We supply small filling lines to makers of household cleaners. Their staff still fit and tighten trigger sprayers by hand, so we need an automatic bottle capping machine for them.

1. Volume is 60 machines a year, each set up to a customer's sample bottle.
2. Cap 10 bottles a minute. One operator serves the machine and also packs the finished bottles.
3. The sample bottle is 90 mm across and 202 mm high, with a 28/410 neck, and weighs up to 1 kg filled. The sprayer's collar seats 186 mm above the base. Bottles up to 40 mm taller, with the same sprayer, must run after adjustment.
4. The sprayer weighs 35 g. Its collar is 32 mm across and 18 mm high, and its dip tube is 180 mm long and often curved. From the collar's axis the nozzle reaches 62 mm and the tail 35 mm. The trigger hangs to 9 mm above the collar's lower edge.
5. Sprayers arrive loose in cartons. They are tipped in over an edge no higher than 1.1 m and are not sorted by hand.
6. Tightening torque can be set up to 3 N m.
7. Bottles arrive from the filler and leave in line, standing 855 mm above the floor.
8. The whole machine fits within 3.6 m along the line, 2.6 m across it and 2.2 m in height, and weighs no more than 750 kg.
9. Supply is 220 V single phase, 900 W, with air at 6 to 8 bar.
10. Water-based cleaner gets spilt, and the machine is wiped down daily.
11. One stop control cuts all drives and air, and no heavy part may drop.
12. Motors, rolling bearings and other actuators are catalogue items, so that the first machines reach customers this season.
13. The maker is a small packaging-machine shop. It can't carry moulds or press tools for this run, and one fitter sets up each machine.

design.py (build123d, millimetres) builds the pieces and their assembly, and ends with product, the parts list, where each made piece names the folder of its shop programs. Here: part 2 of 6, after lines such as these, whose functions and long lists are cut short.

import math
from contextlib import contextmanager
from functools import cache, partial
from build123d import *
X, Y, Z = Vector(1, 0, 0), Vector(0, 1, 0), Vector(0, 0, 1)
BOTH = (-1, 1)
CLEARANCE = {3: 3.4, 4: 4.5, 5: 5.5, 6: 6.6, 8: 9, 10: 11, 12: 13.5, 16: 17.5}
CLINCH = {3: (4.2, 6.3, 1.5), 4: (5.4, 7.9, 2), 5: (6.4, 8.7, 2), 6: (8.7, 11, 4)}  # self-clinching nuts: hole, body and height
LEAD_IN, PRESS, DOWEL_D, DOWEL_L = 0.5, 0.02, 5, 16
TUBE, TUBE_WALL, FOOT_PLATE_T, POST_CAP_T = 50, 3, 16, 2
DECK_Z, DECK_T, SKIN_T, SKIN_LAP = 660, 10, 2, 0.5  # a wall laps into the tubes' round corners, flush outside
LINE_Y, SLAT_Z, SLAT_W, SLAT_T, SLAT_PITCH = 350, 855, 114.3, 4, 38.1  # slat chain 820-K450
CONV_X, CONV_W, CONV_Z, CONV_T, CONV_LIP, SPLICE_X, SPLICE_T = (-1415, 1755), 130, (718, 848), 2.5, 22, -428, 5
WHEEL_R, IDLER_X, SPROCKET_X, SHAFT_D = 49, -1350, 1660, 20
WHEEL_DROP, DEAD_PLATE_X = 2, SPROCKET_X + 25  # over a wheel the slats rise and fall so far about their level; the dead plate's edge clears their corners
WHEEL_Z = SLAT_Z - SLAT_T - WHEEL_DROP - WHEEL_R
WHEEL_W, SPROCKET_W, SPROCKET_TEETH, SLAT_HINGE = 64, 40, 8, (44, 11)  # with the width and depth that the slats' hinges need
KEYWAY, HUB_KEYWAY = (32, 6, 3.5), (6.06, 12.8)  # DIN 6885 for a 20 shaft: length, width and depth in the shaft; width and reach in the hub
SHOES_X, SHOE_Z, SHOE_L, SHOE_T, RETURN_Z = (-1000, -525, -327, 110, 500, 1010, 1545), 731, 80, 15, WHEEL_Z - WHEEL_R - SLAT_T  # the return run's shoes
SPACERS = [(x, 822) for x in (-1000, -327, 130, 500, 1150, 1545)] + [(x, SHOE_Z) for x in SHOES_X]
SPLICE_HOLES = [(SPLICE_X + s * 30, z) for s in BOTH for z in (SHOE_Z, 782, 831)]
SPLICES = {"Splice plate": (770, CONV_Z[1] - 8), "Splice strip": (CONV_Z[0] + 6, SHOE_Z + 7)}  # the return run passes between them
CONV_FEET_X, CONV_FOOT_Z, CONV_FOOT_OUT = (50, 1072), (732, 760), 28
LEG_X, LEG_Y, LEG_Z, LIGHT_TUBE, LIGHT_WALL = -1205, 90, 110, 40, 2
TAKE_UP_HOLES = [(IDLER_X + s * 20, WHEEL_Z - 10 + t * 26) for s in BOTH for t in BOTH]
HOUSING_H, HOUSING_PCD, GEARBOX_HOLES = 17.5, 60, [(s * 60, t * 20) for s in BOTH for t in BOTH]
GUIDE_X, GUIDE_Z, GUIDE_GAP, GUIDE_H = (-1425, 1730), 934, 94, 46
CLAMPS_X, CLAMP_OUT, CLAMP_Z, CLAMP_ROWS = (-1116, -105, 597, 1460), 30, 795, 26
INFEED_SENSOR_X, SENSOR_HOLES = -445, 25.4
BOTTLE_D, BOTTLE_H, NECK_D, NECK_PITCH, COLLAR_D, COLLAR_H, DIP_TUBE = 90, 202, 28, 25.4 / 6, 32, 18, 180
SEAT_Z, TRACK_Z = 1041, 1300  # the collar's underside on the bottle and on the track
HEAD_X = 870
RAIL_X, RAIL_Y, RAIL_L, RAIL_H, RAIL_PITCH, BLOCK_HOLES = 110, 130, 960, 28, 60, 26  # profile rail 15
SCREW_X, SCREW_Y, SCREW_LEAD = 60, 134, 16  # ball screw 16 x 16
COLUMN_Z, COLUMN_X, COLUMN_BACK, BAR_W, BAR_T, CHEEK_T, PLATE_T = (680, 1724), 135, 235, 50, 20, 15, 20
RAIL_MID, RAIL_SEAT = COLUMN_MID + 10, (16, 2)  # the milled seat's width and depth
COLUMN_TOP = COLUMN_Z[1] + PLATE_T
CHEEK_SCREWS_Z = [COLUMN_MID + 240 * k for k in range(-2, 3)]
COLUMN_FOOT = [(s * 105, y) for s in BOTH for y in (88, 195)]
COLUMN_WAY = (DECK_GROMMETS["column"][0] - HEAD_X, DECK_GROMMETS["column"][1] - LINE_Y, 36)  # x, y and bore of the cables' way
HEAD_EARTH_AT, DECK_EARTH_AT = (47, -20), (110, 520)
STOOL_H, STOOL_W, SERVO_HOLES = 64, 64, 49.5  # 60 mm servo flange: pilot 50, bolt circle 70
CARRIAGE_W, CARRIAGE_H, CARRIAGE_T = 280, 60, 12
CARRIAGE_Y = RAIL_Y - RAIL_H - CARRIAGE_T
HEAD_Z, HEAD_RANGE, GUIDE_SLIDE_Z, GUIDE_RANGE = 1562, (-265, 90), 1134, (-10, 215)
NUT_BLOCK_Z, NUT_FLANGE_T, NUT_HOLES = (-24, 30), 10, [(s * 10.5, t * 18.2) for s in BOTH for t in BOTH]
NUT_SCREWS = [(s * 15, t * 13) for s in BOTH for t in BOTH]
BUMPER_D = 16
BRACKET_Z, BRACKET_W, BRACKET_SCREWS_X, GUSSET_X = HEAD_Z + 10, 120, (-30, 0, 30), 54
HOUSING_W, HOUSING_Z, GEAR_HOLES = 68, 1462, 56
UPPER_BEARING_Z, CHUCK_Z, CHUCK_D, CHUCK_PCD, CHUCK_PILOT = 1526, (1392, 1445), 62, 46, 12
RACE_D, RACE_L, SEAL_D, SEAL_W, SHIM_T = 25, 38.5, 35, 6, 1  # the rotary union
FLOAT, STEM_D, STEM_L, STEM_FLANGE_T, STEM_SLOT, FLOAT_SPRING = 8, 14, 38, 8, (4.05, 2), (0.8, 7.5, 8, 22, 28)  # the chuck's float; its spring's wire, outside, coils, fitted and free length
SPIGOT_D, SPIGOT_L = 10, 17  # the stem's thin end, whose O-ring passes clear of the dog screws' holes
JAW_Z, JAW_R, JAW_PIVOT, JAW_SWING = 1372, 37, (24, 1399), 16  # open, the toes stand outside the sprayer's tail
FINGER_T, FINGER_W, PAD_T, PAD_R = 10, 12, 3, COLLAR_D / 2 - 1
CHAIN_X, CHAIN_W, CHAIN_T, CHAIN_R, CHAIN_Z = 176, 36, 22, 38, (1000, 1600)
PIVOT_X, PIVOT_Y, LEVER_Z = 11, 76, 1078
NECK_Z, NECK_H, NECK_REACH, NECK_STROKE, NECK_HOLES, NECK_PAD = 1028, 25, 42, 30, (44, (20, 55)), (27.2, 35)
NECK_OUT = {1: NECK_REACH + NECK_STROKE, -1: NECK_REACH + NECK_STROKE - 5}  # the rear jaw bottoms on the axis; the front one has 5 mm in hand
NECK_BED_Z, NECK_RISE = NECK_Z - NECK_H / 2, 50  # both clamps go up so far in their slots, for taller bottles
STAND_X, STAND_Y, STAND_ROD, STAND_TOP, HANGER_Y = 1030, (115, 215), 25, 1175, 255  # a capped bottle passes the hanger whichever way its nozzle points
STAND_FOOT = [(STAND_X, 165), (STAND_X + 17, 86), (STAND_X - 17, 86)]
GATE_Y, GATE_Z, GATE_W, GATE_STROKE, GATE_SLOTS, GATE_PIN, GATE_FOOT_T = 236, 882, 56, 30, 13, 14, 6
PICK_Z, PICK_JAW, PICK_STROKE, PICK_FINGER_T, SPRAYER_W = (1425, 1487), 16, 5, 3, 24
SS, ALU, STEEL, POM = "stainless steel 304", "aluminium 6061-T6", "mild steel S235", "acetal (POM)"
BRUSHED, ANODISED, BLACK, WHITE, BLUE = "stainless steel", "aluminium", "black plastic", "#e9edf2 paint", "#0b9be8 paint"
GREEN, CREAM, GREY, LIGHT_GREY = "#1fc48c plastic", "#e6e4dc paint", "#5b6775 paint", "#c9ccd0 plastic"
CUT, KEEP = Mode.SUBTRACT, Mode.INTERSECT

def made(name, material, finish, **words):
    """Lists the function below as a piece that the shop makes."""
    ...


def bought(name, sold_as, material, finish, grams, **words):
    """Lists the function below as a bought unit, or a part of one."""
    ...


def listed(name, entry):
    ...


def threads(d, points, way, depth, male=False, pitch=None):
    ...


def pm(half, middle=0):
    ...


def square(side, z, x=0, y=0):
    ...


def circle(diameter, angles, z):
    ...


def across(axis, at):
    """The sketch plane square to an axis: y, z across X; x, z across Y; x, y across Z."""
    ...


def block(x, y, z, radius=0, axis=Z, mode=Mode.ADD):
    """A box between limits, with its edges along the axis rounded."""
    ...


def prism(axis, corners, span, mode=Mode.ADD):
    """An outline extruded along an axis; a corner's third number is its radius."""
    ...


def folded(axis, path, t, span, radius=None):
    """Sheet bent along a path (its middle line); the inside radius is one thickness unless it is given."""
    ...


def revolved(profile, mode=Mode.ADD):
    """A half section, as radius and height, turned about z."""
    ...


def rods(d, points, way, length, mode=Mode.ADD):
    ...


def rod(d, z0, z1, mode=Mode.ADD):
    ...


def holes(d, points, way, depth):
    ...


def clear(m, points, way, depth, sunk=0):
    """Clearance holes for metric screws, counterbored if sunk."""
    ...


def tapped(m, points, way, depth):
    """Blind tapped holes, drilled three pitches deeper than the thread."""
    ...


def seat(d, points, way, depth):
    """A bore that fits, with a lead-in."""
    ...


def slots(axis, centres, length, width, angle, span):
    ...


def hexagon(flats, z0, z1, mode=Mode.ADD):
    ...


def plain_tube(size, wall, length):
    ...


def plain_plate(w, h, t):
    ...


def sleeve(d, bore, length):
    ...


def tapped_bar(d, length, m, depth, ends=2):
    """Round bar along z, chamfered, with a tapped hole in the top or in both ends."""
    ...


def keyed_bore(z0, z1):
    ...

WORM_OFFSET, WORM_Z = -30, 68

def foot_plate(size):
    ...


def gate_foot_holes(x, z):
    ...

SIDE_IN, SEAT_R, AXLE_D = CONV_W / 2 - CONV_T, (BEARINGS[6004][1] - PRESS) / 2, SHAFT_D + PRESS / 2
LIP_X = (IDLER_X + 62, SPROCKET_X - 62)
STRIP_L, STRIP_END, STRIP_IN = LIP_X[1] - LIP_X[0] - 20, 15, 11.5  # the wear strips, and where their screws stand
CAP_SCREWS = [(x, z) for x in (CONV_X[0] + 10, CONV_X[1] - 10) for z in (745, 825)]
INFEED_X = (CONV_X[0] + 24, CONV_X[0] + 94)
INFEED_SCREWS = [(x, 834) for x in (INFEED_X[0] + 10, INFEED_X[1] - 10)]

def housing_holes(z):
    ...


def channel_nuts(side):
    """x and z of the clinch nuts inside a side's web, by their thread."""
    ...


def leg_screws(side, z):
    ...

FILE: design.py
def strip_screw(side):
    return LIP_X[0] + STRIP_END, side * (CONV_W / 2 - STRIP_IN), CONV_Z[1]


def channel(side, span):
    """A length of the front (-1) or rear (1) side channel."""
    web, lip, (z0, z1), t = side * (CONV_W - CONV_T) / 2, side * (CONV_W / 2 - CONV_LIP), CONV_Z, CONV_T

    def drill(d, points):
        if inside := [(x, side * CONV_W / 2, z) for x, z in points if span[0] < x < span[1]]:
            holes(d, inside, -Y * side, t)

    with BuildPart() as part:
        folded(X, [(lip, z0 + t / 2), (web, z0 + t / 2), (web, z1 - t / 2), (lip, z1 - t / 2)], t, span)
        for x in ((CONV_X[0], LIP_X[0]), (LIP_X[1], CONV_X[1])):  # the top lip stops short of the wheels
            block(x, pm(CONV_W), (z1 - 2 * t - 1.5, z1), mode=CUT)
        drill(CLEARANCE[6], SPACERS + SPLICE_HOLES)
        for m, points in channel_nuts(side).items():
            drill(CLINCH[m][0], points)
        if side > 0:
            drill(28, [(SPROCKET_X, WHEEL_Z)])
        else:
            drill(CLINCH[6][0], [(SPROCKET_X + x, WHEEL_Z + z) for x, z, _ in housing_holes(0)])
        if span[0] < IDLER_X:
            slots(Y, [(IDLER_X, WHEEL_Z)], 30, 9, 0, pm(CONV_W))
            holes(CLINCH[6][0], leg_screws(side, z0), Z, t)
            holes(4, [strip_screw(side)], -Z, t)
    return part.part


@made("Front infeed channel", SS, BRUSHED)
def make_front_infeed_channel():
    return channel(-1, (CONV_X[0], SPLICE_X - 0.3))


@made("Rear infeed channel", SS, BRUSHED)
def make_rear_infeed_channel():
    return channel(1, (CONV_X[0], SPLICE_X - 0.3))


@made("Front main channel", SS, BRUSHED)
def make_front_main_channel():
    return channel(-1, (SPLICE_X + 0.3, CONV_X[1]))


@made("Rear main channel", SS, BRUSHED)
def make_rear_main_channel():
    return channel(1, (SPLICE_X + 0.3, CONV_X[1]))


def splice(z):
    with BuildPart() as part:
        block(pm(45, SPLICE_X), pm(SPLICE_T / 2), z, 3, Y)
        holes(6, [(x, -SPLICE_T / 2, hz) for x, hz in SPLICE_HOLES if z[0] < hz < z[1]], Y, SPLICE_T)
    return part.part


for name, z in SPLICES.items():
    made(name, SS, BRUSHED)(partial(splice, z))


@made("Return shoe", "HDPE", GREEN)
def make_return_shoe():
    """It is pressed onto a spacer, stands on a channel's lower lip, and carries one edge of the chain's return run."""
    low, half = CONV_Z[0] + CONV_T + 0.1, SHOE_L / 2
    with BuildPart() as part:
        prism(Y, [(-half, low), (half, low), (half, RETURN_Z - 7), (10, RETURN_Z), (-10, RETURN_Z), (-half, RETURN_Z - 7)], pm(SHOE_T / 2))
        holes(15.85, [(0, -SHOE_T / 2, SHOE_Z)], Y, SHOE_T)
    return part.part


@made("Channel spacer", ALU, ANODISED)
def make_channel_spacer():
    return tapped_bar(16, 2 * SIDE_IN, 6, 14)


@made("Wear strip", "HDPE", GREEN)
def make_wear_strip():
    """It slides onto the channel's top lip; a screw's head in the hole at the infeed end holds it, and the other end is free to grow.
    y runs inward from the channel's face, z from its top."""
    lip, under, edge = CONV_LIP + 0.1, -CONV_T - 0.1, (CONV_W - SLAT_W) / 2 - 0.75
    with BuildPart() as part:
        prism(X, [(-2, -5), (-0.1, -5), (-0.1, 0), (lip, 0), (lip, under), (14, under), (14, under - 2.5), (lip + 2.5, under - 2.5), (lip + 2.5, 3), (edge, 3), (edge, 5), (-2, 5)], pm(STRIP_L / 2))
        holes(7.8, [(x, STRIP_IN, 0) for x in pm(STRIP_L / 2 - STRIP_END)], Z, 3)
    return part.part


@made("End cap", SS, BRUSHED)
def make_end_cap():
    y = CONV_W / 2 + 1.1
    with BuildPart() as part:
        folded(Z, [(20, -y), (-3.5, -y), (-3.5, y), (20, y)], 2, CONV_Z)
        clear(5, [(10, -CONV_W, z) for _, z in CAP_SCREWS[:2]], Y, 2 * CONV_W)
    return part.part


@made("Infeed cover", SS, BRUSHED)
def make_infeed_cover():
    y = CONV_W / 2 + 1.1
    with BuildPart() as part:
        folded(X, [(-y, 826), (-y, SLAT_Z + 4), (y, SLAT_Z + 4), (y, 826)], 2, INFEED_X)
        clear(5, [(x, -CONV_W, z) for x, z in INFEED_SCREWS], Y, 2 * CONV_W)
    return part.part


@made("Dead plate", SS, BRUSHED)
def make_dead_plate():
    """Half a millimetre under the slats, it takes the bottles off the chain and covers the sprocket's nip."""
    x, z = CONV_X[1] + 5.5, SLAT_Z - 1.5
    with BuildPart() as part:
        folded(Y, [(DEAD_PLATE_X, z), (x, z), (x, CONV_Z[1] - 25)], 2, pm(SIDE_IN))
    return part.part


@made("Take-up plate", SS, BRUSHED)
def make_take_up_plate():
    with BuildPart() as part:
        block(pm(30, IDLER_X), pm(1.5), pm(35, WHEEL_Z - 10), 3, Y)
        slots(Y, [(IDLER_X, WHEEL_Z)], 30, 9, 0, pm(1.5))
        clear(5, [(x, -1.5, z) for x, z in TAKE_UP_HOLES], Y, 3)
    return part.part


@made("Conveyor foot", SS, BRUSHED)
def make_conveyor_foot():
    with BuildPart() as part:
        folded(X, [(-CONV_FOOT_OUT - 12, 2), (-2, 2), (-2, CONV_FOOT_Z[1] + 15 - DECK_Z)], 4, pm(22))
        clear(6, [(s * 12, -CONV_FOOT_OUT, 0) for s in BOTH], Z, 4)
        clear(6, [(0, 0, z - DECK_Z) for z in CONV_FOOT_Z], -Y, 4)
    return part.part


LEG_TOP = CONV_Z[0] - 6


@made("Conveyor leg", SS, BRUSHED)
def make_conveyor_leg():
    return plain_tube(LIGHT_TUBE, LIGHT_WALL, LEG_TOP - LEG_Z - FOOT_PLATE_T)


@made("Leg tie", SS, BRUSHED)
def make_leg_tie():
    return plain_tube(LIGHT_TUBE, LIGHT_WALL, 2 * LEG_Y - LIGHT_TUBE)


@made("Leg head", SS, BRUSHED)
def make_leg_head():
    with BuildPart() as part:
        block(pm(44), pm(LEG_Y + 24), (0, 6), 4)
        clear(6, [(x - LEG_X, y, z) for s in BOTH for x, y, z in leg_screws(s, 0)], Z, 6)
    return part.part


@made("Leg foot plate", SS, BRUSHED)
def make_leg_foot_plate():
    return foot_plate(LIGHT_TUBE)


@made("Bearing housing", ALU, ANODISED)
def make_bearing_housing():
    """For a 6004."""
    h = HOUSING_H
    with BuildPart() as part:
        revolved([(17, 0), (37.5, 0), (38, 0.5), (38, h - 0.5), (37.5, h), (21.5, h), (SEAT_R, h - 0.5), (SEAT_R, h - 12), (17, h - 12)])
        clear(6, housing_holes(h), -Z, h)
    return part.part


def drive_shaft(length, keys):
    with BuildPart() as part:
        revolved([(0, 0), (9.5, 0), (10, 0.5), (10, length - 0.5), (9.5, length), (0, length)])
        slots(X, [(0, z) for z in keys], *KEYWAY[:2], 90, (SHAFT_D / 2 - KEYWAY[2], SHAFT_D))
    return part.part


SHAFT_START = SIDE_IN - 3
CONVEYOR_KEYS = (SHAFT_START, SHAFT_START + CONV_W / 2 + WORM_Z)


@made("Conveyor shaft", SS, "ground steel")
def make_conveyor_shaft():
    return drive_shaft(CONVEYOR_KEYS[1] + 32, CONVEYOR_KEYS)


# Lengths of tube between each driven hub, its bearing and its gearbox keep the shafts from wandering
SLEEVE = (25, 21)
made("Short sprocket sleeve", SS, BRUSHED)(partial(sleeve, *SLEEVE, SIDE_IN - HOUSING_H - SPROCKET_W / 2 - 1))
made("Long sprocket sleeve", SS, BRUSHED)(partial(sleeve, *SLEEVE, CONV_W / 2 + WORM_Z - 32 - SPROCKET_W / 2 - 1))


@made("Sprocket", POM, "white plastic")
def make_sprocket():
    """For ISO 4348 chain: the slats lie on its rim and their hinges in its gaps, one chain pitch apart."""
    pitch_circle = SLAT_PITCH / math.sin(math.pi / SPROCKET_TEETH)
    with BuildPart() as part:
        rod(2 * WHEEL_R, *pm(SPROCKET_W / 2))
        holes(14, circle(pitch_circle, [360 * (k + 0.5) / SPROCKET_TEETH for k in range(SPROCKET_TEETH)], -SPROCKET_W / 2), Z, SPROCKET_W)
        keyed_bore(*pm(SPROCKET_W / 2))
        holes(8, [(WHEEL_R, 0, 0)], -X, WHEEL_R - 12)
        holes(10, [(WHEEL_R, 0, 0)], -X, WHEEL_R - 32)
    return part.part


@made("Idler wheel", POM, "white plastic")
def make_idler_wheel():
    """On two 6004, with a groove for the slats' hinges."""
    r, w, (groove, depth) = WHEEL_R, WHEEL_W / 2, SLAT_HINGE
    half = [(17, w - 12), (20.93, w - 12), (20.93, w - 0.5), (21.5, w), (r - 1, w), (r, w - 1), (r, groove / 2), (r - depth, groove / 2)]
    with BuildPart() as part:
        revolved(half + [(r, -z) for r, z in half[::-1]])
    return part.part


@made("Idler axle", SS, "ground steel")
def make_idler_axle():
    return tapped_bar(AXLE_D, 2 * SIDE_IN, 8, 18)


@made("Idler spacer", ALU, ANODISED)
def make_idler_spacer():
    return sleeve(26, 20.2, SIDE_IN - WHEEL_W / 2)


@bought("Slat chain", "slat-top chain 820-K450, 114.3 wide, pitch 38.1, 166 links", "acetal (POM)", "#b9b6b8 plastic", 5200)
def make_slat_chain():
    """Its hinges are left out."""
    run = SPROCKET_X - IDLER_X
    level = run - SLAT_PITCH
    with BuildPart() as part:
        with BuildSketch(across(Y, 0)):
            for r, mode in ((WHEEL_R + SLAT_T, Mode.ADD), (WHEEL_R, CUT)):
                SlotCenterToCenter(run, 2 * r, mode=mode)
                Polygon((-run / 2, r), (run / 2, r), (level / 2, r + WHEEL_DROP), (-level / 2, r + WHEEL_DROP), align=None, mode=mode)
            with Locations((0, WHEEL_DROP / 2)), GridLocations(SLAT_PITCH, 2 * (WHEEL_R + SLAT_T) + WHEEL_DROP, int(run / SLAT_PITCH), 2):
                Rectangle(2, 4, mode=CUT)
        extrude(amount=SLAT_W / 2, both=True)
    return part.part


GUIDE_MID, GUIDE_L = sum(GUIDE_X) / 2, GUIDE_X[1] - GUIDE_X[0]
GUIDE_BACK = GUIDE_GAP / 2 + 15


@made("Guide rail", "aluminium 6063-T6", ANODISED)
def make_guide_rail():
    """Its back lies on y = 0, its face toward +y."""
    h = GUIDE_H / 2
    half = [(0, 8), (2, 9), (2, 12), (0, 13), (0, h - 5), (2, h - 5), (2, h), (11, h)]
    with BuildPart() as part:
        prism(X, half + [(y, -z) for y, z in half[::-1]], pm(GUIDE_L / 2))
        holes(6, [(x - GUIDE_MID, 0, 0) for x in CLAMPS_X], Y, 11)
        holes(12, [(INFEED_SENSOR_X - GUIDE_MID, 0, 0)], Y, 11)
    return part.part


@bought("Beam sensor", "through-beam photoelectric sensor M12 x 1, 24 V PNP, one of a pair", "brass", "dark grey plastic", 25, threads=threads(12, [(0, 0, 0)], -Z, 14, True, 1))
def make_beam_sensor():
    with BuildPart() as part:
        rod(12, -14, 34)
        hexagon(14, 0, 4)
    return part.part


@made("Guide liner", "HDPE", GREEN)
def make_guide_liner():
    """It slides onto the rail, and the sensor's nose keeps it from creeping."""
    h = GUIDE_H / 2
    half = [(11, h), (2, h), (2, h - 4), (-1, h - 4), (-1, h + 5), (15, h + 5)]
    with BuildPart() as part:
        prism(X, half + [(y, -z) for y, z in half[::-1]], pm(GUIDE_L / 2))
        holes(12.2, [(INFEED_SENSOR_X - GUIDE_MID, 11, 0)], Y, 4)
    return part.part


@bought("Rail bracket", "conveyor side bracket for a 12 rod, M8 clamp", "PA6-GF30", BLACK, 70, threads=threads(8, [(0, -CLAMP_OUT - 20, 0)], Y, 14))
def make_rail_bracket():
    with BuildPart() as part:
        block(pm(19), (-8, 0), pm(CLAMP_ROWS + 11), 8, Y)
        block(pm(14), (-CLAMP_OUT - 20, -4), pm(16), 6)
        clear(6, [(0, 0, s * CLAMP_ROWS) for s in BOTH], -Y, 8)
        holes(12.1, [(0, -CLAMP_OUT, -16)], Z, 32)
        holes(8, [(0, -CLAMP_OUT - 20, 0)], Y, 20)
    return part.part


@bought("Rail clamp", "conveyor clamp head for a 12 rod, M8 clamp, tapped M12 for its post", "PA6-GF30", BLACK, 45, threads=threads(8, [(0, 0, 18)], -Z, 12) + threads(12, [(0, 0, -40)], Z, 28))
def make_rail_clamp():
    with BuildPart() as part:
        revolved([(0, 18), (12, 18), (16, 10), (16, -36), (14, -40), (6, -40), (6, -12), (0, -12)])
        holes(12.1, [(0, -20, 0)], Y, 40)
        rod(8, 0, 18, CUT)
    return part.part


RAIL_POST_L, RAIL_POST_THREAD = GUIDE_Z - 15 - CLAMP_Z + 35, 28


@made("Rail post", SS, "chrome", threads=threads(12, [(0, 0, RAIL_POST_L)], -Z, RAIL_POST_THREAD, True))
def make_rail_post():
    with BuildPart() as part:
        rod(12, 0, RAIL_POST_L)
        chamfer(part.edges().filter_by(GeomType.CIRCLE), 1)
    return part.part


@made("Rail pin", SS, "chrome", threads=threads(6, [(0, 0, -9)], Z, 7, True))
def make_rail_pin():
    with BuildPart() as part:
        revolved([(0, -9), (2.4, -9), (3, -8.4), (3, -2), (2.3, -2), (2.3, 0), (6, 0), (6, 59.5), (5.5, 60), (0, 60)])
    return part.part


SPRAY_BOTTLE = "PET bottle 500 ml with trigger sprayer 28/410"


@bought("Bottle", SPRAY_BOTTLE, "PET", "clear", 45, prop=True)
def make_bottle():
    r, neck = BOTTLE_D / 2, NECK_D / 2
    with BuildPart() as part:
        for wall, mode in ((0, Mode.ADD), (1, CUT)):
            with BuildSketch(Plane.XZ):
                with BuildLine():
                    Polyline((neck - wall, 165), (neck - 4 * wall, 175), (neck - 4 * wall, BOTTLE_H), (0, BOTTLE_H), (0, wall), (r - 7 - wall, wall))
                    Spline((r - 7 - wall, wall), (r - 1 - wall, 18), (r - wall, 55), (r - 7 - wall, 105), (r - 20 - wall, 145), (neck - wall, 165))
                make_face()
            revolve(axis=Axis.Z, mode=mode)
    return part.part


@bought("Sprayer", SPRAY_BOTTLE, "PP", "white plastic", 25, prop=True)
def make_sprayer():
    with BuildPart() as part:
        rod(COLLAR_D, 0, COLLAR_H)
        prism(Y, [(-12, 17), (12, 17), (14, 36, 5), (35, 36), (30, 58, 12), (5, 67, 20), (-48, 66, 3), (-48, 48), (-16, 40, 6)], pm(SPRAYER_W / 2))
        rods(17, [(-46, 0, 57)], -X, 16)
        prism(Y, [(-44, 50), (-46, 30, 15), (-60, 12, 1), (-55, 9, 1), (-36, 28, 15), (-30, 48)], pm(6))
        rod(NECK_D, 0, 16, CUT)
        rod(4, -DIP_TUBE, 17)
    return part.part


# ---------------------------------------------------------------- Head column: x and y are counted from the spindle's axis

RAIL_HOLES_Z = [RAIL_MID + (k - 7.5) * RAIL_PITCH for k in range(16)]
BASE_SCREWS_Y, TOP_SCREWS_Y = (170, 215), (150, 215)
BAR_Y = RAIL_Y + BAR_T / 2
CROSS_BAR_Z = (NECK_BED_Z - 45, NECK_BED_Z - 15)
CROSS_BAR_SCREWS = [(s * (RAIL_X + t * 15), sum(CROSS_BAR_Z) / 2) for s in BOTH for t in BOTH]
ANCHOR_SCREWS_Z = (CHAIN_Z[0] + 40, CHAIN_Z[0] + 65)
ANCHOR_Y, BAR_DOWELS, STOOL_DOWELS, HOUSING_DOWELS = 205, pm(15), pm(25), pm(28)


def bar_dowels(z, sides=BOTH):
    return [(s * RAIL_X + x, BAR_Y, z) for s in sides for x in BAR_DOWELS]


def bumpers_z(slide_z, travel):
    """Where the nut of a slide meets its two bumpers."""
    return slide_z + travel[0] + NUT_BLOCK_Z[0] - BUMPER_D / 2, slide_z + travel[1] + NUT_BLOCK_Z[1] + NUT_FLANGE_T + BUMPER_D / 2


BUMPERS = {-1: bumpers_z(HEAD_Z, HEAD_RANGE), 1: bumpers_z(GUIDE_SLIDE_Z, GUIDE_RANGE)}
HOME_Z = {side: z[1] - 40 for side, z in BUMPERS.items()}


@made("Column base", ALU, ANODISED)
def make_column_base():
    with BuildPart() as part:
        block(pm(COLUMN_X), (76, COLUMN_BACK), (0, PLATE_T))
        clear(8, [(x, y, PLATE_T) for x, y in COLUMN_FOOT], -Z, PLATE_T, 9)
        seat(26 - PRESS, [(s * SCREW_X, SCREW_Y, PLATE_T) for s in BOTH], -Z, 8)
        holes(20, [(s * SCREW_X, SCREW_Y, PLATE_T) for s in BOTH], -Z, PLATE_T)
        seat(COLUMN_WAY[2], [(*COLUMN_WAY[:2], PLATE_T)], -Z, PLATE_T)
        seat(DOWEL_D, bar_dowels(PLATE_T), -Z, PLATE_T)
        for s in BOTH:
            tapped(6, [(s * COLUMN_X, y, PLATE_T / 2) for y in BASE_SCREWS_Y], -X * s, 12)
    return part.part


@made("Column cheek", ALU, ANODISED)
def make_column_cheek():
    with BuildPart() as part:
        block(pm(CHEEK_T / 2), (RAIL_Y, COLUMN_BACK), (DECK_Z, COLUMN_Z[1]))
        clear(6, [(-CHEEK_T / 2, BAR_Y, z) for z in CHEEK_SCREWS_Z] + [(-CHEEK_T / 2, y, DECK_Z + PLATE_T / 2) for y in BASE_SCREWS_Y], X, CHEEK_T)
        holes(5, [(-CHEEK_T / 2, ANCHOR_Y, z) for z in ANCHOR_SCREWS_Z], X, CHEEK_T)
        tapped(6, [(0, y, COLUMN_Z[1]) for y in TOP_SCREWS_Y], -Z, 12)
    return part.part


RAIL_SEAT_L, RAIL_SEAT_X = RAIL_L + RAIL_SEAT[0] + 2, {-1: (RAIL_SEAT[0] - 15) / 2, 1: 0}


def rail_bar(side):
    """Dowelled to the column's base and top. The left rail is pressed against its seat's outer wall, and the right one set to it by running the carriage along."""
    ends = (COLUMN_Z[0] + 0.5, COLUMN_Z[1] - 0.5)
    with BuildPart() as part:
        block(pm(BAR_W / 2), (RAIL_Y - RAIL_SEAT[1], RAIL_Y + BAR_T), ends)
        slots(Y, [(RAIL_SEAT_X[side], RAIL_MID)], RAIL_SEAT_L, RAIL_SEAT[0], 90, (RAIL_Y - RAIL_SEAT[1], RAIL_Y))
        for z, way in zip(ends, (Z, -Z)):
            seat(DOWEL_D, [(x, BAR_Y, z) for x in BAR_DOWELS], way, DOWEL_L / 2 + 1)
        tapped(4, [(0, RAIL_Y, z) for z in RAIL_HOLES_Z], Y, 9)
        tapped(6, [(side * BAR_W / 2, BAR_Y, z) for z in CHEEK_SCREWS_Z], -X * side, 12)
        tapped(6, [(-side * BAR_W / 2, BAR_Y, z) for z in BUMPERS[side]], X * side, 11)
        tapped(3, [(-side * 6, RAIL_Y + BAR_T, HOME_Z[side])], -Y, 7)
        tapped(6, [(x - RAIL_X, RAIL_Y + BAR_T, z) for x, z in CROSS_BAR_SCREWS[2:]], -Y, 12)
    return part.part


@made("Left rail bar", ALU, ANODISED)
def make_left_rail_bar():
    return rail_bar(-1)


@made("Right rail bar", ALU, ANODISED)
def make_right_rail_bar():
    return rail_bar(1)


@bought("Bumper", "steel stop pin 16 x 12 in a urethane sleeve, stud M6 x 10", "steel", "black rubber", 12, threads=threads(6, [(0, 0, 0)], -Z, 10, True))
def make_bumper():
    with BuildPart() as part:
        rod(BUMPER_D, 0, 12)
        rod(6, -10, 0)
    return part.part


@bought("Home switch", "flat inductive proximity switch 24 V PNP, 3 mm on all metals, 8 x 26 x 6", "PBT-GF30", "orange plastic", 5)
def make_home_switch():
    with BuildPart() as part:
        block((-20.5, 5.5), pm(4), (0, 6), 1)
        rod(3.2, 0, 6, CUT)
    return part.part


@made("Column top", ALU, ANODISED)
def make_column_top():
    with BuildPart() as part:
        block(pm(COLUMN_X + CHEEK_T), (100, COLUMN_BACK), (0, PLATE_T))
        clear(6, [(s * (COLUMN_X + CHEEK_T / 2), y, PLATE_T) for s in BOTH for y in TOP_SCREWS_Y], -Z, PLATE_T)
        seat(28 - PRESS, [(s * SCREW_X, SCREW_Y, PLATE_T) for s in BOTH], -Z, 16)
        holes(23, [(s * SCREW_X, SCREW_Y, PLATE_T) for s in BOTH], -Z, PLATE_T)
        seat(COLUMN_WAY[2], [(*COLUMN_WAY[:2], PLATE_T)], -Z, PLATE_T)
        seat(DOWEL_D, bar_dowels(0), Z, DOWEL_L / 2 + 1)
        seat(DOWEL_D, [(s * SCREW_X + x, SCREW_Y, PLATE_T) for s in BOTH for x in STOOL_DOWELS], -Z, DOWEL_L / 2 + 1)
        tapped(5, [p for s in BOTH for p in square(SERVO_HOLES, PLATE_T, s * SCREW_X, SCREW_Y)], -Z, 11)
    return part.part


@made("Motor stool", ALU, ANODISED)
def make_motor_stool():
    """It carries a slide's motor and holds the screw's two bearings down; the two holes in its front give a key room at the coupling."""
    with BuildPart() as part:
        block(pm(STOOL_W / 2), pm(STOOL_W / 2), (0, STOOL_H))
        seat(50, [(0, 0, STOOL_H)], -Z, 4)
        holes(38, [(0, 0, STOOL_H)], -Z, STOOL_H - 9)
        rod(24, 0, STOOL_H, CUT)
        clear(5, square(SERVO_HOLES, STOOL_H), -Z, STOOL_H)
        holes(16, [(0, -STOOL_W / 2, z) for z in (24, 46)], Y, 18)
        seat(DOWEL_D, [(x, 0, 0) for x in STOOL_DOWELS], Z, DOWEL_L / 2 + 1)
    return part.part


def servo_case(length):
    """A 60 mm servo with its flange on z = 0 and its shaft toward -z; the corners are relieved for the screws."""
    with BuildPart() as part:
        block(pm(30), pm(30), (0, length), 4)
        for x, y, _ in square(62, 0):
            block(pm(12, x), pm(12, y), (8, length), 4, mode=CUT)
        rod(50, -3, 0)
        clear(5, square(SERVO_HOLES, 0), Z, 8)
        rod(14.2, -3, 40, CUT)
        block(pm(10), (30, 44), (length - 40, length - 8), 2)
    return part.part


SLIDE_SERVO, SERVO_L = "AC servo motor 400 W, 220 V, 1.27 N m, 3000 rpm, with holding brake and 17-bit encoder", 108
bought("Slide servo", SLIDE_SERVO, "aluminium", "#eceef0 paint", 1600)(partial(servo_case, SERVO_L))


@bought("Slide servo shaft", SLIDE_SERVO, "steel", "bright steel", 85)
def make_slide_servo_shaft():
    with BuildPart() as part:
        rod(14, -30, 39.9)
    return part.part


@bought("Slide encoder cap", SLIDE_SERVO, "PA6", "#4a505c plastic", 80)
def make_slide_encoder_cap():
    with BuildPart() as part:
        prism(Z, [(s * a, t * b) for s, t, k in ((1, 1, 1), (-1, 1, -1), (-1, -1, 1), (1, -1, -1)) for a, b in ((29, 9), (9, 29))[::k]], (SERVO_L, SERVO_L + 19))
        chamfer(part.edges().group_by(Axis.Z)[-1], 2)
    return part.part


PROFILE_RAIL = "profile rail and carriage 15, standard, 960 long, 11.4 kN"


def rail_section(length, play, mode):
    """The rail lies on y = 0, stands toward -y and runs along z."""
    w, n = 7.5 + play, 5.5 + play
    half = [(w, play), (w, -6.8), (n, -8.7), (n, -10.2), (w, -12), (w, -15 - play)]
    prism(Z, half + [(-x, y) for x, y in half[::-1]], pm(length / 2), mode)


@bought("Profile rail", PROFILE_RAIL, "bearing steel", "ground steel", 1390)
def make_profile_rail():
    with BuildPart() as part:
        rail_section(RAIL_L, 0, Mode.ADD)
        for d, depth in ((4.5, 15), (7.5, 5.3)):
            holes(d, [(0, -15, z - RAIL_MID) for z in RAIL_HOLES_Z], Y, depth)
    return part.part


def block_holes(x, y):
    return [(x + s * BLOCK_HOLES / 2, y, t * BLOCK_HOLES / 2) for s in BOTH for t in BOTH]


@bought("Rail block", PROFILE_RAIL, "bearing steel", "ground steel", 180, threads=threads(4, block_holes(0, -RAIL_H), Y, 5))
def make_rail_block():
    with BuildPart() as part:
        block(pm(17), (-RAIL_H, -4.3), pm(19.7))
        block(pm(16.5), (1.2 - RAIL_H, -4.3), pm(30.7))
        rail_section(70, 0.05, CUT)
        holes(4, block_holes(0, -RAIL_H), Y, 5)
    return part.part


BALL_SCREW, SHOULDER_Z = "ball screw and nut 16 x 16, thread 1048 long, 7.1 kN", COLUMN_TOP - 16


@bought("Ball screw", BALL_SCREW, "bearing steel", "bright steel", 1600, threads=threads(12, [(0, 0, SHOULDER_Z + 15)], Z, 11, True, 1))
def make_ball_screw():
    low, high = COLUMN_Z[0], SHOULDER_Z
    with BuildPart() as part:
        revolved([(0, low - 10), (4.5, low - 10), (5, low - 9.5), (5, low + 1.5), (7.3, low + 1.5), (8, low + 2.2), (8, high), (6, high), (6, high + 30), (5, high + 30), (5, high + 48), (0, high + 48)])
    return part.part


@bought("Ball nut", BALL_SCREW, "bearing steel", "grey steel", 228)
def make_ball_nut():
    with BuildPart() as part:
        rod(53, 0, NUT_FLANGE_T)
        block(pm(19), pm(30), (0, NUT_FLANGE_T), mode=KEEP)
        rod(31.98, -28, 0)
        rod(16.1, -28, NUT_FLANGE_T, CUT)
        clear(4, [(x, y, 0) for x, y in NUT_HOLES], Z, NUT_FLANGE_T)
    return part.part


@made("Nut block", ALU, ANODISED)
def make_nut_block():
    front = CARRIAGE_Y + CARRIAGE_T - SCREW_Y
    with BuildPart() as part:
        block(pm(22), (front, 26), NUT_BLOCK_Z)
        seat(32, [(0, 0, NUT_BLOCK_Z[1])], -Z, NUT_BLOCK_Z[1] - NUT_BLOCK_Z[0])
        tapped(4, [(x, y, NUT_BLOCK_Z[1]) for x, y in NUT_HOLES], -Z, 11)
        tapped(5, [(x, front, z) for x, z in NUT_SCREWS], Y, 10)
    return part.part


def carriage_plate(side):
    block(pm(CARRIAGE_W / 2), (CARRIAGE_Y, CARRIAGE_Y + CARRIAGE_T), pm(CARRIAGE_H / 2))
    clear(4, [p for s in BOTH for p in block_holes(s * RAIL_X, CARRIAGE_Y)], Y, CARRIAGE_T, 4.5)
    clear(5, [(side * SCREW_X + x, CARRIAGE_Y, z) for x, z in NUT_SCREWS], Y, CARRIAGE_T, 5.5)


CHAIN_SCREWS_Z, CHAIN_END_Z = (-4, 18), (-18, -6, 5)  # the moving end's foot, screws and first pivot


@made("Head carriage", ALU, ANODISED)
def make_head_carriage():
    with BuildPart() as part:
        carriage_plate(-1)
        clear(6, [(x, CARRIAGE_Y, BRACKET_Z + PLATE_T / 2 - HEAD_Z) for x in BRACKET_SCREWS_X], Y, CARRIAGE_T)
        tapped(4, [(CARRIAGE_W / 2, CARRIAGE_Y + CARRIAGE_T / 2, z) for z in CHAIN_SCREWS_Z], -X, 8)
    return part.part


GRIPPER_HOLES = [(s * 16, CARRIAGE_Y + CARRIAGE_T / 2) for s in BOTH]


@made("Guide carriage", ALU, ANODISED)
def make_guide_carriage():
    with BuildPart() as part:
        carriage_plate(1)
        tapped(5, [(x, y, -CARRIAGE_H / 2) for x, y in GRIPPER_HOLES], Z, 10)
    return part.part


# ---------------------------------------------------------------- Spindle and chuck

GUSSET_SCREWS_Y = (48, 74)
BRACKET_TOP = BRACKET_Z + PLATE_T
SPINDLE_TOP, COUPLING_Z = BRACKET_TOP - 30.5, BRACKET_TOP - 41.5
HUBS_Z, KEY_HOLE = (COUPLING_Z + 5.5, COUPLING_Z + 30.5), 9  # a key reaches each of the coupling's clamp screws from the front
LOWER_BEARING_Z, UNION_Z, NUT_Z = UPPER_BEARING_Z - RACE_L - 12, UPPER_BEARING_Z - RACE_L / 2, UPPER_BEARING_Z + 12
SHIMS_Z, SEALS_Z = (LOWER_BEARING_Z + 12 + SHIM_T, UPPER_BEARING_Z - SHIM_T), pm(10, UNION_Z)
STEM_Z = CHUCK_Z[1] + STEM_FLANGE_T
NOSE_Z, NOSE_D, STEM_TOP = STEM_Z + FLOAT, 26, STEM_Z + STEM_L
DOGS_Z, DOG_TIP, STEM_SEAL_Z = NOSE_Z + 8, STEM_D / 2 - STEM_SLOT[1] + 0.2, STEM_TOP - 4
SPIGOT_Z = STEM_TOP - SPIGOT_L


@made("Spindle bracket", ALU, ANODISED)
def make_spindle_bracket():
    with BuildPart() as part:
        block(pm(BRACKET_W / 2), (-42, CARRIAGE_Y), (BRACKET_Z, BRACKET_TOP))
        seat(40, [(0, 0, BRACKET_TOP)], -Z, PLATE_T)
        clear(5, square(GEAR_HOLES, BRACKET_TOP) + [(s * GUSSET_X, y, BRACKET_TOP) for s in BOTH for y in GUSSET_SCREWS_Y], -Z, PLATE_T)
        tapped(6, [(x, CARRIAGE_Y, BRACKET_Z + PLATE_T / 2) for x in BRACKET_SCREWS_X], -Y, 16)
        tapped(5, [(*HEAD_EARTH_AT, BRACKET_TOP)], -Z, 11)
        seat(DOWEL_D, [(x, 0, BRACKET_TOP) for x in HOUSING_DOWELS], -Z, PLATE_T)
        holes(KEY_HOLE, [(0, -42, HUBS_Z[1])], Y, 25)
    return part.part

@made("Bracket gusset", ALU, ANODISED)
def make_bracket_gusset():
    with BuildPart() as part:
        prism(X, [(CARRIAGE_Y, 0), (38, 0), (38, -14), (CARRIAGE_Y - 8, -40), (CARRIAGE_Y, -40)], pm(6))
        tapped(5, [(0, y, 0) for y in GUSSET_SCREWS_Y], -Z, 11)
    return part.part


@made("Spindle housing", ALU, ANODISED)
def make_spindle_housing():
    """Between its two shaft seals it is also the rotary union for the chuck's air."""
    with BuildPart() as part:
        block(pm(HOUSING_W / 2), pm(HOUSING_W / 2), (HOUSING_Z, BRACKET_Z))
        for end, shim, way in zip((HOUSING_Z, BRACKET_Z), SHIMS_Z, (Z, -Z)):
            seat(42 - PRESS, [(0, 0, end)], way, abs(shim - end))
            seat(SEAL_D, [(0, 0, shim)], way, SEAL_W)
        rod(30, *SHIMS_Z, CUT)
        tapped(5, square(GEAR_HOLES, BRACKET_Z), -Z, 13)
        seat(DOWEL_D, [(x, 0, BRACKET_Z) for x in HOUSING_DOWELS], -Z, DOWEL_L / 2 + 1)
        holes(KEY_HOLE, [(0, -HOUSING_W / 2, HUBS_Z[0])], Y, 15)
        holes(5, [(HOUSING_W / 2, 0, UNION_Z)], -X, 7)
        holes(4.2, [(HOUSING_W / 2, 0, UNION_Z)], -X, 21)
        holes(8, [(HOUSING_W / 2, 0, DOGS_Z)], -X, 15)
    return part.part


@made("Spindle", SS, BRUSHED, threads=threads(20, [(0, 0, NUT_Z - 1)], Z, 13, True, 1))
def make_spindle():
    """The chuck's stem slides in its nose; it is drilled for the air from the groove between its two O-rings."""
    r, spring_top = NOSE_D / 2, STEM_TOP + FLOAT_SPRING[3]
    grooves = [p for z, half, root in ((SEALS_Z[0], 1.3, 8.4), (UNION_Z, 2, 8.4), (SEALS_Z[1], 1.3, 8.4)) for p in ((10, z - half), (root, z - half), (root, z + half), (10, z + half))]
    with BuildPart() as part:
        revolved([(0, NOSE_Z), (r - 0.5, NOSE_Z), (r, NOSE_Z + 0.5), (r, LOWER_BEARING_Z), (10, LOWER_BEARING_Z), *grooves,
                  (10, NUT_Z + 11.4), (9.4, NUT_Z + 12), (7, NUT_Z + 12), (7, SPINDLE_TOP - 0.5), (6.5, SPINDLE_TOP), (0, SPINDLE_TOP)])
        step = SPIGOT_Z + FLOAT + 1
        seat(STEM_D, [(0, 0, NOSE_Z)], Z, step - NOSE_Z)
        seat(SPIGOT_D, [(0, 0, step)], Z, SPIGOT_L)
        rod(8, NOSE_Z, spring_top, CUT)
        holes(3, [(10, 0, UNION_Z)], -X, 10)
        holes(6, [(-r, 0, DOGS_Z)], X, NOSE_D)
    return part.part


@made("Chuck stem", "steel C45", "chrome")
def make_chuck_stem():
    """Greased, it lets the chuck give way by 8 mm until the threads find each other; spring, air and weight press the collar on with 65 to 80 N."""
    z0, pilot, rim, r, (width, depth) = CHUCK_Z[1], CHUCK_PILOT / 2 - 0.015, CHUCK_PCD / 2 + 4, STEM_D / 2 - 0.015, STEM_SLOT
    thin, root = SPIGOT_D / 2 - 0.03, SPIGOT_D / 2 - 1.6
    with BuildPart() as part:
        revolved([(0, z0 - 3), (pilot - 0.5, z0 - 3), (pilot, z0 - 2.5), (pilot, z0), (rim - 0.5, z0), (rim, z0 + 0.5), (rim, STEM_Z - 0.5), (rim - 0.5, STEM_Z), (r, STEM_Z),
                  (r, SPIGOT_Z - 0.5), (r - 0.5, SPIGOT_Z), (thin, SPIGOT_Z), (thin, STEM_SEAL_Z - 1.3), (root, STEM_SEAL_Z - 1.3), (root, STEM_SEAL_Z + 1.3), (thin, STEM_SEAL_Z + 1.3),
                  (thin, STEM_TOP - 0.5), (thin - 0.5, STEM_TOP), (0, STEM_TOP)])
        rod(4.2, z0 - 3, STEM_TOP, CUT)
        for s in BOTH:
            slots(X, [(0, DOGS_Z - FLOAT / 2)], FLOAT + width, width, 90, sorted((s * (STEM_D / 2 - depth), s * STEM_D)))
        holes(4, circle(CHUCK_PCD, CHUCK_SCREWS, z0), Z, STEM_FLANGE_T)
    return part.part


@made("Float spring", "spring steel", "bright steel")
def make_float_spring():
    wire, outside, _, fitted, _ = FLOAT_SPRING
    return sleeve(outside, outside - 2 * wire, fitted)


def dog_screw(length):
    """Its point lies on z = 0."""
    with BuildPart() as part:
        revolved([(0, 0), (2, 0), (2, 3), (3, 3), (3, length), (0, length)])
        hexagon(3, length - 2, length, CUT)
    return part.part


DOG_SCREWS = {"Flag screw": 12, "Dog screw": 8}  # both drive the stem; the longer one stands out, for the home sensor
for name, length in DOG_SCREWS.items():
    bought(name, f"set screw with dog point, ISO 4028, M6 x {length}, with locking patch", "steel", "blackened steel", length / 6, threads=threads(6, [(0, 0, 3)], Z, length - 3, True))(partial(dog_screw, length))


@bought("Spindle sensor", "inductive proximity switch M8 x 1, 24 V PNP, 2 mm, with lock nut", "stainless steel", "chrome", 15, threads=threads(8, [(0, 0, 0)], -Z, 15.5, True, 1))
def make_spindle_sensor():
    """It finds the angle at which a gap between the fingers faces the track."""
    with BuildPart() as part:
        rod(8, -15.5, 18)
        hexagon(13, 0, 4)
    return part.part


@bought("Seal race", "inner ring IR 20 x 25 x 38.5 with oil hole, hardened and ground", "bearing steel", "ground steel", 52)
def make_seal_race():
    """The seals run on it, and the lock nut clamps both bearings' inner rings through it."""
    with BuildPart() as part:
        add(sleeve(RACE_D, 20, RACE_L))
        chamfer(part.edges().filter_by(GeomType.CIRCLE), LEAD_IN)
        holes(3, [(RACE_D / 2, 0, RACE_L / 2)], -X, 5)
    return part.part


@bought("Shaft seal", "rotary shaft seal for pressure, 25 x 35 x 6, FKM, 10 bar", "rubber FKM", "black rubber", 5)
def make_shaft_seal():
    """Its open side, toward the air, lies on z = 0."""
    r, lip = SEAL_D / 2, RACE_D / 2 - 0.2
    with BuildPart() as part:
        revolved([(r, 0), (r, SEAL_W), (lip + 1, SEAL_W), (lip, 2), (lip + 1.5, 1), (lip + 2, 4), (r - 1.5, 4), (r - 1.5, 0)])
    return part.part


bought("Seal shim", "shim washer DIN 988, 30 x 42 x 1", "steel", "bright steel", 5)(partial(sleeve, 41.9, 30, SHIM_T))


def o_ring(radius):
    with BuildPart() as part:
        Torus(radius, 0.95)
    return part.part


listed("O-ring", {"bought": "ORING 16x2", "material": "rubber NBR", "finish": "black rubber"})(partial(o_ring, 9.25))
listed("Stem O-ring", {"bought": "ORING 6.5x2", "material": "rubber NBR", "finish": "black rubber"})(partial(o_ring, 4.25))


@bought("Air elbow", "push-in elbow M5 for 6 mm hose", "brass", BLACK, 6, threads=threads(5, [(0, 0, 0)], -Z, 4, True))
def make_air_elbow():
    with BuildPart() as part:
        rod(5, -4, 0)
        rod(10, 0, 18)
        rods(11, [(0, 0, 12)], Y, 16)
        rod(2.5, -4, 12, CUT)
        holes(6, [(0, -1, 12)], Y, 18)
    return part.part


SPINDLE_DRIVE, GEAR_L = "AC servo motor 400 W, 220 V, 17-bit encoder, with planetary gearbox 5:1, 6 N m", 40


@bought("Spindle gearbox", SPINDLE_DRIVE, "aluminium", "aluminium", 700)
def make_spindle_gearbox():
    with BuildPart() as part:
        block(pm(HOUSING_W / 2), pm(HOUSING_W / 2), (0, 8), 3)
        rod(60, 8, GEAR_L)
        rod(39.98, -3, 0)
        clear(5, square(GEAR_HOLES, 0), Z, 8)
        rod(14.2, -3, 25, CUT)
    return part.part


@bought("Spindle gear output", SPINDLE_DRIVE, "steel", "bright steel", 65)
def make_spindle_gear_output():
    with BuildPart() as part:
        rod(14, -30, 24.9)
    return part.part


@bought("Spindle servo", SPINDLE_DRIVE, "aluminium", "#34353a paint", 1300)
def make_spindle_servo():
    with BuildPart() as part:
        block(pm(30), pm(30), (GEAR_L, GEAR_L + 112))
        chamfer(part.edges().filter_by(Axis.Z), 11)
        block((30, 44), pm(10), (GEAR_L + 72, GEAR_L + 104), 2)
    return part.part


# 20 N m on 91 mm presses each pad with 220 N; at a friction of 0.9 the three hold 9.5 N m on the collar
CHUCK = "air capping chuck cylinder, three swinging jaws, cone-driven, 20 N m a jaw at 6 bar, opens 16 degrees by spring"
JAW_ANGLES, JAW_SCREWS_Z = (0, 120, 240), (JAW_Z + 5, JAW_Z + 15)
CHUCK_SCREWS, CHUCK_SEAL_Z = (60, 180, 300), CHUCK_Z[1] - 0.75


@bought("Chuck", CHUCK, "aluminium", "aluminium", 380)
def make_chuck():
    (r, z), top = JAW_PIVOT, CHUCK_Z[1]
    with BuildPart() as fork:
        block((r - 8, CHUCK_D), pm(FINGER_W / 2 + 0.05), (JAW_Z, z + 8))
        holes(5, [(r, -FINGER_W, z)], Y, 2 * FINGER_W)
    with BuildPart() as part:
        rod(CHUCK_D, *CHUCK_Z)
        for angle in JAW_ANGLES:
            add(fork.part.rotate(Axis.Z, angle), mode=CUT)
        clear(4, circle(CHUCK_PCD, CHUCK_SCREWS, CHUCK_Z[0]), Z, top - CHUCK_Z[0], 6)
        seat(CHUCK_PILOT, [(0, 0, top)], -Z, 4)
        holes(5, [(0, 0, top)], -Z, 10)
        revolved([(7.7, top), (7.7, top - 1.5), (10.4, top - 1.5), (10.4, top)], CUT)  # the port's O-ring is squeezed 25%
    return part.part


@bought("Chuck jaw", CHUCK, "steel", "blackened steel", 35, threads=threads(5, [(JAW_R, 0, z) for z in JAW_SCREWS_Z], -X, 8))
def make_chuck_jaw():
    r, z = JAW_PIVOT
    with BuildPart() as part:
        prism(Y, [(r - 6, z + 6, 5), (r - 6, z - 6, 5), (r + 2, JAW_Z), (JAW_R, JAW_Z), (JAW_R, CHUCK_Z[0]), (r + 5, z + 6, 5)], pm(FINGER_W / 2))
        holes(5.05, [(r, -FINGER_W, z)], Y, 2 * FINGER_W)
        holes(5, [(JAW_R, 0, z) for z in JAW_SCREWS_Z], -X, 8)
    return part.part


@made("Chuck finger", SS, BRUSHED)
def make_chuck_finger():
    """It passes the sprayer's head and reaches in to the collar; its back tapers, to swing clear of the tube guide."""
    toe, out, top = PAD_R + PAD_T, JAW_R + FINGER_T, CHUCK_Z[0]
    with BuildPart() as part:
        prism(Y, [(toe, TRACK_Z + 1), (JAW_R - 4, TRACK_Z + 1, 5), (JAW_R + 5, TRACK_Z + 12, 5), (out, JAW_Z - 12), (out, top), (JAW_R, top), (JAW_R, TRACK_Z + 15, 4), (toe, TRACK_Z + 15)], pm(FINGER_W / 2))
        clear(5, [(out, 0, z) for z in JAW_SCREWS_Z], -X, FINGER_T)
    return part.part


@made("Finger pad", "rubber NBR", "#d8d070 rubber")
def make_finger_pad():
    """Shut, the pads stand 1 mm inside the collar, so the air and not the stop sets the grip."""
    return plain_plate(14, FINGER_W, PAD_T)


CHAIN_FRONT = CARRIAGE_Y - 4
CHAIN_BACK = CHAIN_FRONT + CHAIN_T + 2 * CHAIN_R


@made("Chain bracket", SS, BRUSHED)
def make_chain_bracket():
    x = CARRIAGE_W / 2
    with BuildPart() as part:
        folded(Z, [(x + 1, CARRIAGE_Y + CARRIAGE_T), (x + 1, CHAIN_FRONT - 1), (CHAIN_X + 22, CHAIN_FRONT - 1)], 2, (-14, 24))
        clear(4, [(x, CARRIAGE_Y + CARRIAGE_T / 2, z) for z in CHAIN_SCREWS_Z], X, 2)
        clear(4, [(CHAIN_X + s * 9, CHAIN_FRONT, CHAIN_END_Z[1]) for s in BOTH], -Y, 2)
    return part.part


@made("Chain anchor", SS, BRUSHED)
def make_chain_anchor():
    x = COLUMN_X + CHEEK_T
    with BuildPart() as part:
        folded(Z, [(x + 1, ANCHOR_Y + 10), (x + 1, CHAIN_BACK + 1), (CHAIN_X + 22, CHAIN_BACK + 1)], 2, (CHAIN_Z[0], CHAIN_Z[0] + 75))
        clear(5, [(x, ANCHOR_Y, z) for z in ANCHOR_SCREWS_Z], X, 2)
        clear(4, [(CHAIN_X + s * 9, CHAIN_BACK, CHAIN_Z[0] + 12) for s in BOTH], Y, 2)
    return part.part


DRAG_CHAIN = "drag chain 15 x 30, radius 38"
CHAIN_RUN_TOP = CHAIN_Z[1] + HEAD_RANGE[0] // 2 - 9
CHAIN_ENDS = {"head": ([(s * 9, CHAIN_FRONT, HEAD_Z + CHAIN_END_Z[1]) for s in BOTH], Y), "frame": ([(s * 9, CHAIN_BACK, CHAIN_Z[0] + 12) for s in BOTH], -Y)}


def chain_links(body, y, z):
    points, way = CHAIN_ENDS[body]
    with BuildPart() as part:
        block(pm(CHAIN_W / 2), (y, y + CHAIN_T), z)
        block(pm(CHAIN_W / 2 - 3), (y + 3, y + CHAIN_T - 3), z, mode=CUT)
        for gap in range(z[0] + 35, z[1] - 10, 20):
            block(pm(CHAIN_W / 2 - 3), (y, y + CHAIN_T), (gap, gap + 10), mode=CUT)
        rods(9, points, way, 7)
        holes(4, points, way, 7)
    return part.part


@bought("Drag chain", f"{DRAG_CHAIN}, with fixed end bracket and brass inserts", "PA6", "#23252e plastic", 200, threads=threads(4, *CHAIN_ENDS["frame"], 7))
def make_drag_chain():
    """The links that never lift from their run; those that roll with the head stand among the cables."""
    return chain_links("frame", CHAIN_BACK - CHAIN_T, (CHAIN_Z[0], CHAIN_RUN_TOP))


@bought("Chain end", f"moving end bracket with brass inserts for a {DRAG_CHAIN}", "PA6", "#23252e plastic", 12, threads=threads(4, *CHAIN_ENDS["head"], 7))
def make_chain_end():
    return chain_links("head", CHAIN_FRONT, (HEAD_Z + CHAIN_END_Z[0], HEAD_Z + CHAIN_END_Z[2]))


# ---------------------------------------------------------------- Tube guide and neck clamps, their shapes

GUIDE_GRIPPER, GRIPPER_Z = "180 degree angular gripper cylinder, air, bore 20, 1.1 N m", (LEVER_Z - 6, GUIDE_SLIDE_Z - CARRIAGE_H / 2)
LEVER_HOLES = [(0, -y, 0) for y in (23, 35)]


@bought("Guide gripper", GUIDE_GRIPPER, "aluminium", "aluminium", 260)
def make_guide_gripper():
    with BuildPart() as part:
        block(pm(24), (PIVOT_Y - 8, 160), GRIPPER_Z, 2)
        block(pm(25), (PIVOT_Y - 9, PIVOT_Y + 8), (LEVER_Z - 0.05, LEVER_Z + 10.05), mode=CUT)
        rods(5, [(s * PIVOT_X, PIVOT_Y, GRIPPER_Z[0]) for s in BOTH], Z, 20)
        clear(5, [(x, y, GRIPPER_Z[0]) for x, y in GRIPPER_HOLES], Z, GRIPPER_Z[1] - GRIPPER_Z[0], 6)
        rods(10, [(s * 10, 160, LEVER_Z + 12) for s in BOTH], Y, 16)
    return part.part


@bought("Guide lever", GUIDE_GRIPPER, "steel", "blackened steel", 25, threads=threads(4, LEVER_HOLES, Z, 10))
def make_guide_lever():
    with BuildPart() as part:
        rod(12, 0, 10)
        block(pm(6), (-41, 0), (0, 10))
        rod(5.05, 0, 10, CUT)
        holes(4, LEVER_HOLES, Z, 10)
    return part.part


@made("Guide finger", POM, "white plastic")
def make_guide_finger():
    """One half of the ring that strokes the dip tube straight; the other is the same piece turned over."""
    x = 0.1 - PIVOT_X
    with BuildPart() as part:
        prism(Z, [(7, -16), (-6, -16), (-6, 25 - PIVOT_Y, 12), (x, 12 - PIVOT_Y), (x, -12 - PIVOT_Y), (7, -12 - PIVOT_Y, 8)], pm(5))
        holes(8, [(-PIVOT_X, -PIVOT_Y, -5)], Z, 10)
        clear(4, [(x, y, -5) for x, y, _ in LEVER_HOLES], Z, 10)
    return part.part


# 300 N on two half-round pads, at a friction of 0.9, holds the neck against 9.6 N m
TWIN_ROD = "twin-rod air cylinder 20 x 30, with reed switches, 377 N at 6 bar"
TWIN_HOLES = [(s * NECK_HOLES[0] / 2, -y) for s in BOTH for y in NECK_HOLES[1]]
TWIN_W, TWIN_PLATE, NECK_FACE, NECK_JAW_SCREWS = 62, 12, NECK_REACH - 3, (-23, 23)


@bought("Neck cylinder", TWIN_ROD, "aluminium", "aluminium", 330)
def make_neck_cylinder():
    """Its rods come out of y = 0 toward +y."""
    with BuildPart() as part:
        block(pm(TWIN_W / 2), (-83, 0), pm(NECK_H / 2), 2, Y)
        holes(10.05, [(s * 12, 0, 0) for s in BOTH], -Y, 66)
        clear(4, [(x, y, NECK_H / 2) for x, y in TWIN_HOLES], -Z, NECK_H, 4.5)
        rods(10, [(TWIN_W / 2, y, 0) for y in (-10, -72)], X, 14)
    return part.part


@bought("Neck slide", TWIN_ROD, "steel", "aluminium", 120, threads=threads(4, [(x, TWIN_PLATE, 0) for x in NECK_JAW_SCREWS], -Y, 10))
def make_neck_slide():
    with BuildPart() as part:
        block(pm(30), (0, TWIN_PLATE), pm(12))
        rods(10, [(s * 12, 0, 0) for s in BOTH], -Y, 64)
        holes(4, [(x, TWIN_PLATE, 0) for x in NECK_JAW_SCREWS], -Y, 10)
    return part.part


@made("Neck jaw", ALU, "aluminium")
def make_neck_jaw():
    with BuildPart() as part:
        block(pm(30), (TWIN_PLATE, NECK_FACE), pm(6))
        holes(NECK_PAD[1], [(0, NECK_REACH, -6)], Z, 12)
        clear(4, [(x, NECK_FACE, 0) for x in NECK_JAW_SCREWS], -Y, NECK_FACE - TWIN_PLATE, 15)
    return part.part


@made("Neck pad", "rubber NBR", "black rubber")
def make_neck_pad():
    with BuildPart() as part:
        rods(NECK_PAD[1], [(0, NECK_REACH, -5)], Z, 10)
        holes(NECK_PAD[0], [(0, NECK_REACH, -5)], Z, 10)
        block(pm(30), (0, NECK_FACE), pm(5), mode=KEEP)
    return part.part


@made("Cross bar", ALU, ANODISED)
def make_cross_bar():
    y = RAIL_Y + BAR_T
    with BuildPart() as part:
        block(pm(COLUMN_X - 1), (y, y + 15), (CROSS_BAR_Z[0] - NECK_RISE, CROSS_BAR_Z[1]))
        slots(Y, [(x, z - NECK_RISE / 2) for x, z in CROSS_BAR_SCREWS], NECK_RISE + CLEARANCE[6], CLEARANCE[6], 90, (y, y + 15))
        tapped(6, [(s * 22, y + 7.5, CROSS_BAR_Z[1]) for s in BOTH], -Z, 14)
    return part.part


@made("Clamp shelf", ALU, ANODISED)
def make_clamp_shelf():
    y = RAIL_Y + BAR_T
    with BuildPart() as part:
        block(pm(30), (NECK_OUT[1] + 4, y + 15), (NECK_BED_Z - 15, NECK_BED_Z))
        clear(6, [(s * 22, y + 7.5, NECK_BED_Z) for s in BOTH], -Z, 15, 6.5)
        holes(4, [(x, NECK_OUT[1] - y, NECK_BED_Z) for x, y in TWIN_HOLES], -Z, 15)
    return part.part


# ---------------------------------------------------------------- Stand of the front neck clamp

# The stand is one weldment and the arm another, as the clamp twists them with 48 N m; wide holes in the base let it be centred on the spindle
STAND_T, ARM_T, UPRIGHT_T = 15, 12, 10
UPRIGHT_Y, UPRIGHT_TOP = HANGER_Y + STAND_T / 2, STAND_TOP - NECK_RISE - 2
ARM_SCREWS = [(STAND_X + s * 13, UPRIGHT_TOP - down) for s in BOTH for down in (13, 38)]


@made("Stand base", SS, BRUSHED)
def make_stand_base():
    with BuildPart() as part:
        block(pm(30, STAND_X), (72, 240), (0, STAND_T), 3)
        holes(11, [(x, y, 0) for x, y in STAND_FOOT], Z, STAND_T)
    return part.part


@made("Stand rod", SS, "chrome")
def make_stand_rod():
    with BuildPart() as part:
        rod(STAND_ROD, DECK_Z + STAND_T, STAND_TOP)
    return part.part


@made("Stand top", SS, BRUSHED)
def make_stand_top():
    with BuildPart() as part:
        block(pm(30, STAND_X + 5), (92, 400), (0, STAND_T), 8)
    return part.part


@made("Stand hanger", SS, BRUSHED)
def make_stand_hanger():
    with BuildPart() as part:
        block(pm(25, STAND_X), pm(STAND_T / 2, HANGER_Y), (NECK_BED_Z, STAND_TOP))
        holes(8, [(x, UPRIGHT_Y, z) for x, z in ARM_SCREWS], -Y, STAND_T)
    return part.part


@made("Arm upright", SS, BRUSHED)
def make_arm_upright():
    high, low = (z for _, z in ARM_SCREWS[:2])
    with BuildPart() as part:
        block(pm(25, STAND_X), (UPRIGHT_Y, UPRIGHT_Y + UPRIGHT_T), (NECK_BED_Z, UPRIGHT_TOP))
        slots(Y, [(x, (high + low - NECK_RISE) / 2) for x, _ in ARM_SCREWS[::2]], high - low + NECK_RISE + CLEARANCE[8], CLEARANCE[8], 90, (UPRIGHT_Y, UPRIGHT_Y + UPRIGHT_T))
    return part.part


@made("Clamp arm", SS, BRUSHED)
def make_clamp_arm():
    front, w = LINE_Y - NECK_OUT[-1], TWIN_W / 2
    with BuildPart() as part:
        prism(Z, [(HEAD_X - w, front - 68, 3), (HEAD_X + w, front - 68, 3), (HEAD_X + 60, front - 36, 10), (STAND_X - 32, front - 36, 3), (STAND_X - 32, UPRIGHT_Y, 3), (STAND_X + 30, UPRIGHT_Y),
                  (STAND_X + 30, front + 6, 3), (HEAD_X - w, front + 6, 3)], (NECK_BED_Z - ARM_T, NECK_BED_Z))
        holes(4, [(HEAD_X + x, front + y, NECK_BED_Z) for x, y in TWIN_HOLES], -Z, ARM_T)
    return part.part


# ---------------------------------------------------------------- Gates: x is counted from the pin's axis

GATE_SCREWS = [(s * GATE_SLOTS, 712) for s in BOTH] + [(s * GATE_SLOTS, 760) for s in BOTH]
STRIP_SCREWS_Z, STRIP_Y, STRIP_T, SENSOR_Z = (869, 901), 181, 12, 1049  # the beam meets the bottle's neck above the clamp


@made("Gate foot", SS, BRUSHED)
def make_gate_foot():
    with BuildPart() as part:
        t = GATE_FOOT_T
        folded(X, [(GATE_Y - 50, DECK_Z + t / 2), (GATE_Y - t / 2, DECK_Z + t / 2), (GATE_Y - t / 2, 792)], t, pm(GATE_W / 2), 2 * t)
        clear(6, gate_foot_holes(0, DECK_Z), Z, t)
        slots(Y, [(s * GATE_SLOTS, 741) for s in BOTH], 82, CLEARANCE[6], 90, (GATE_Y - t, GATE_Y))
    return part.part
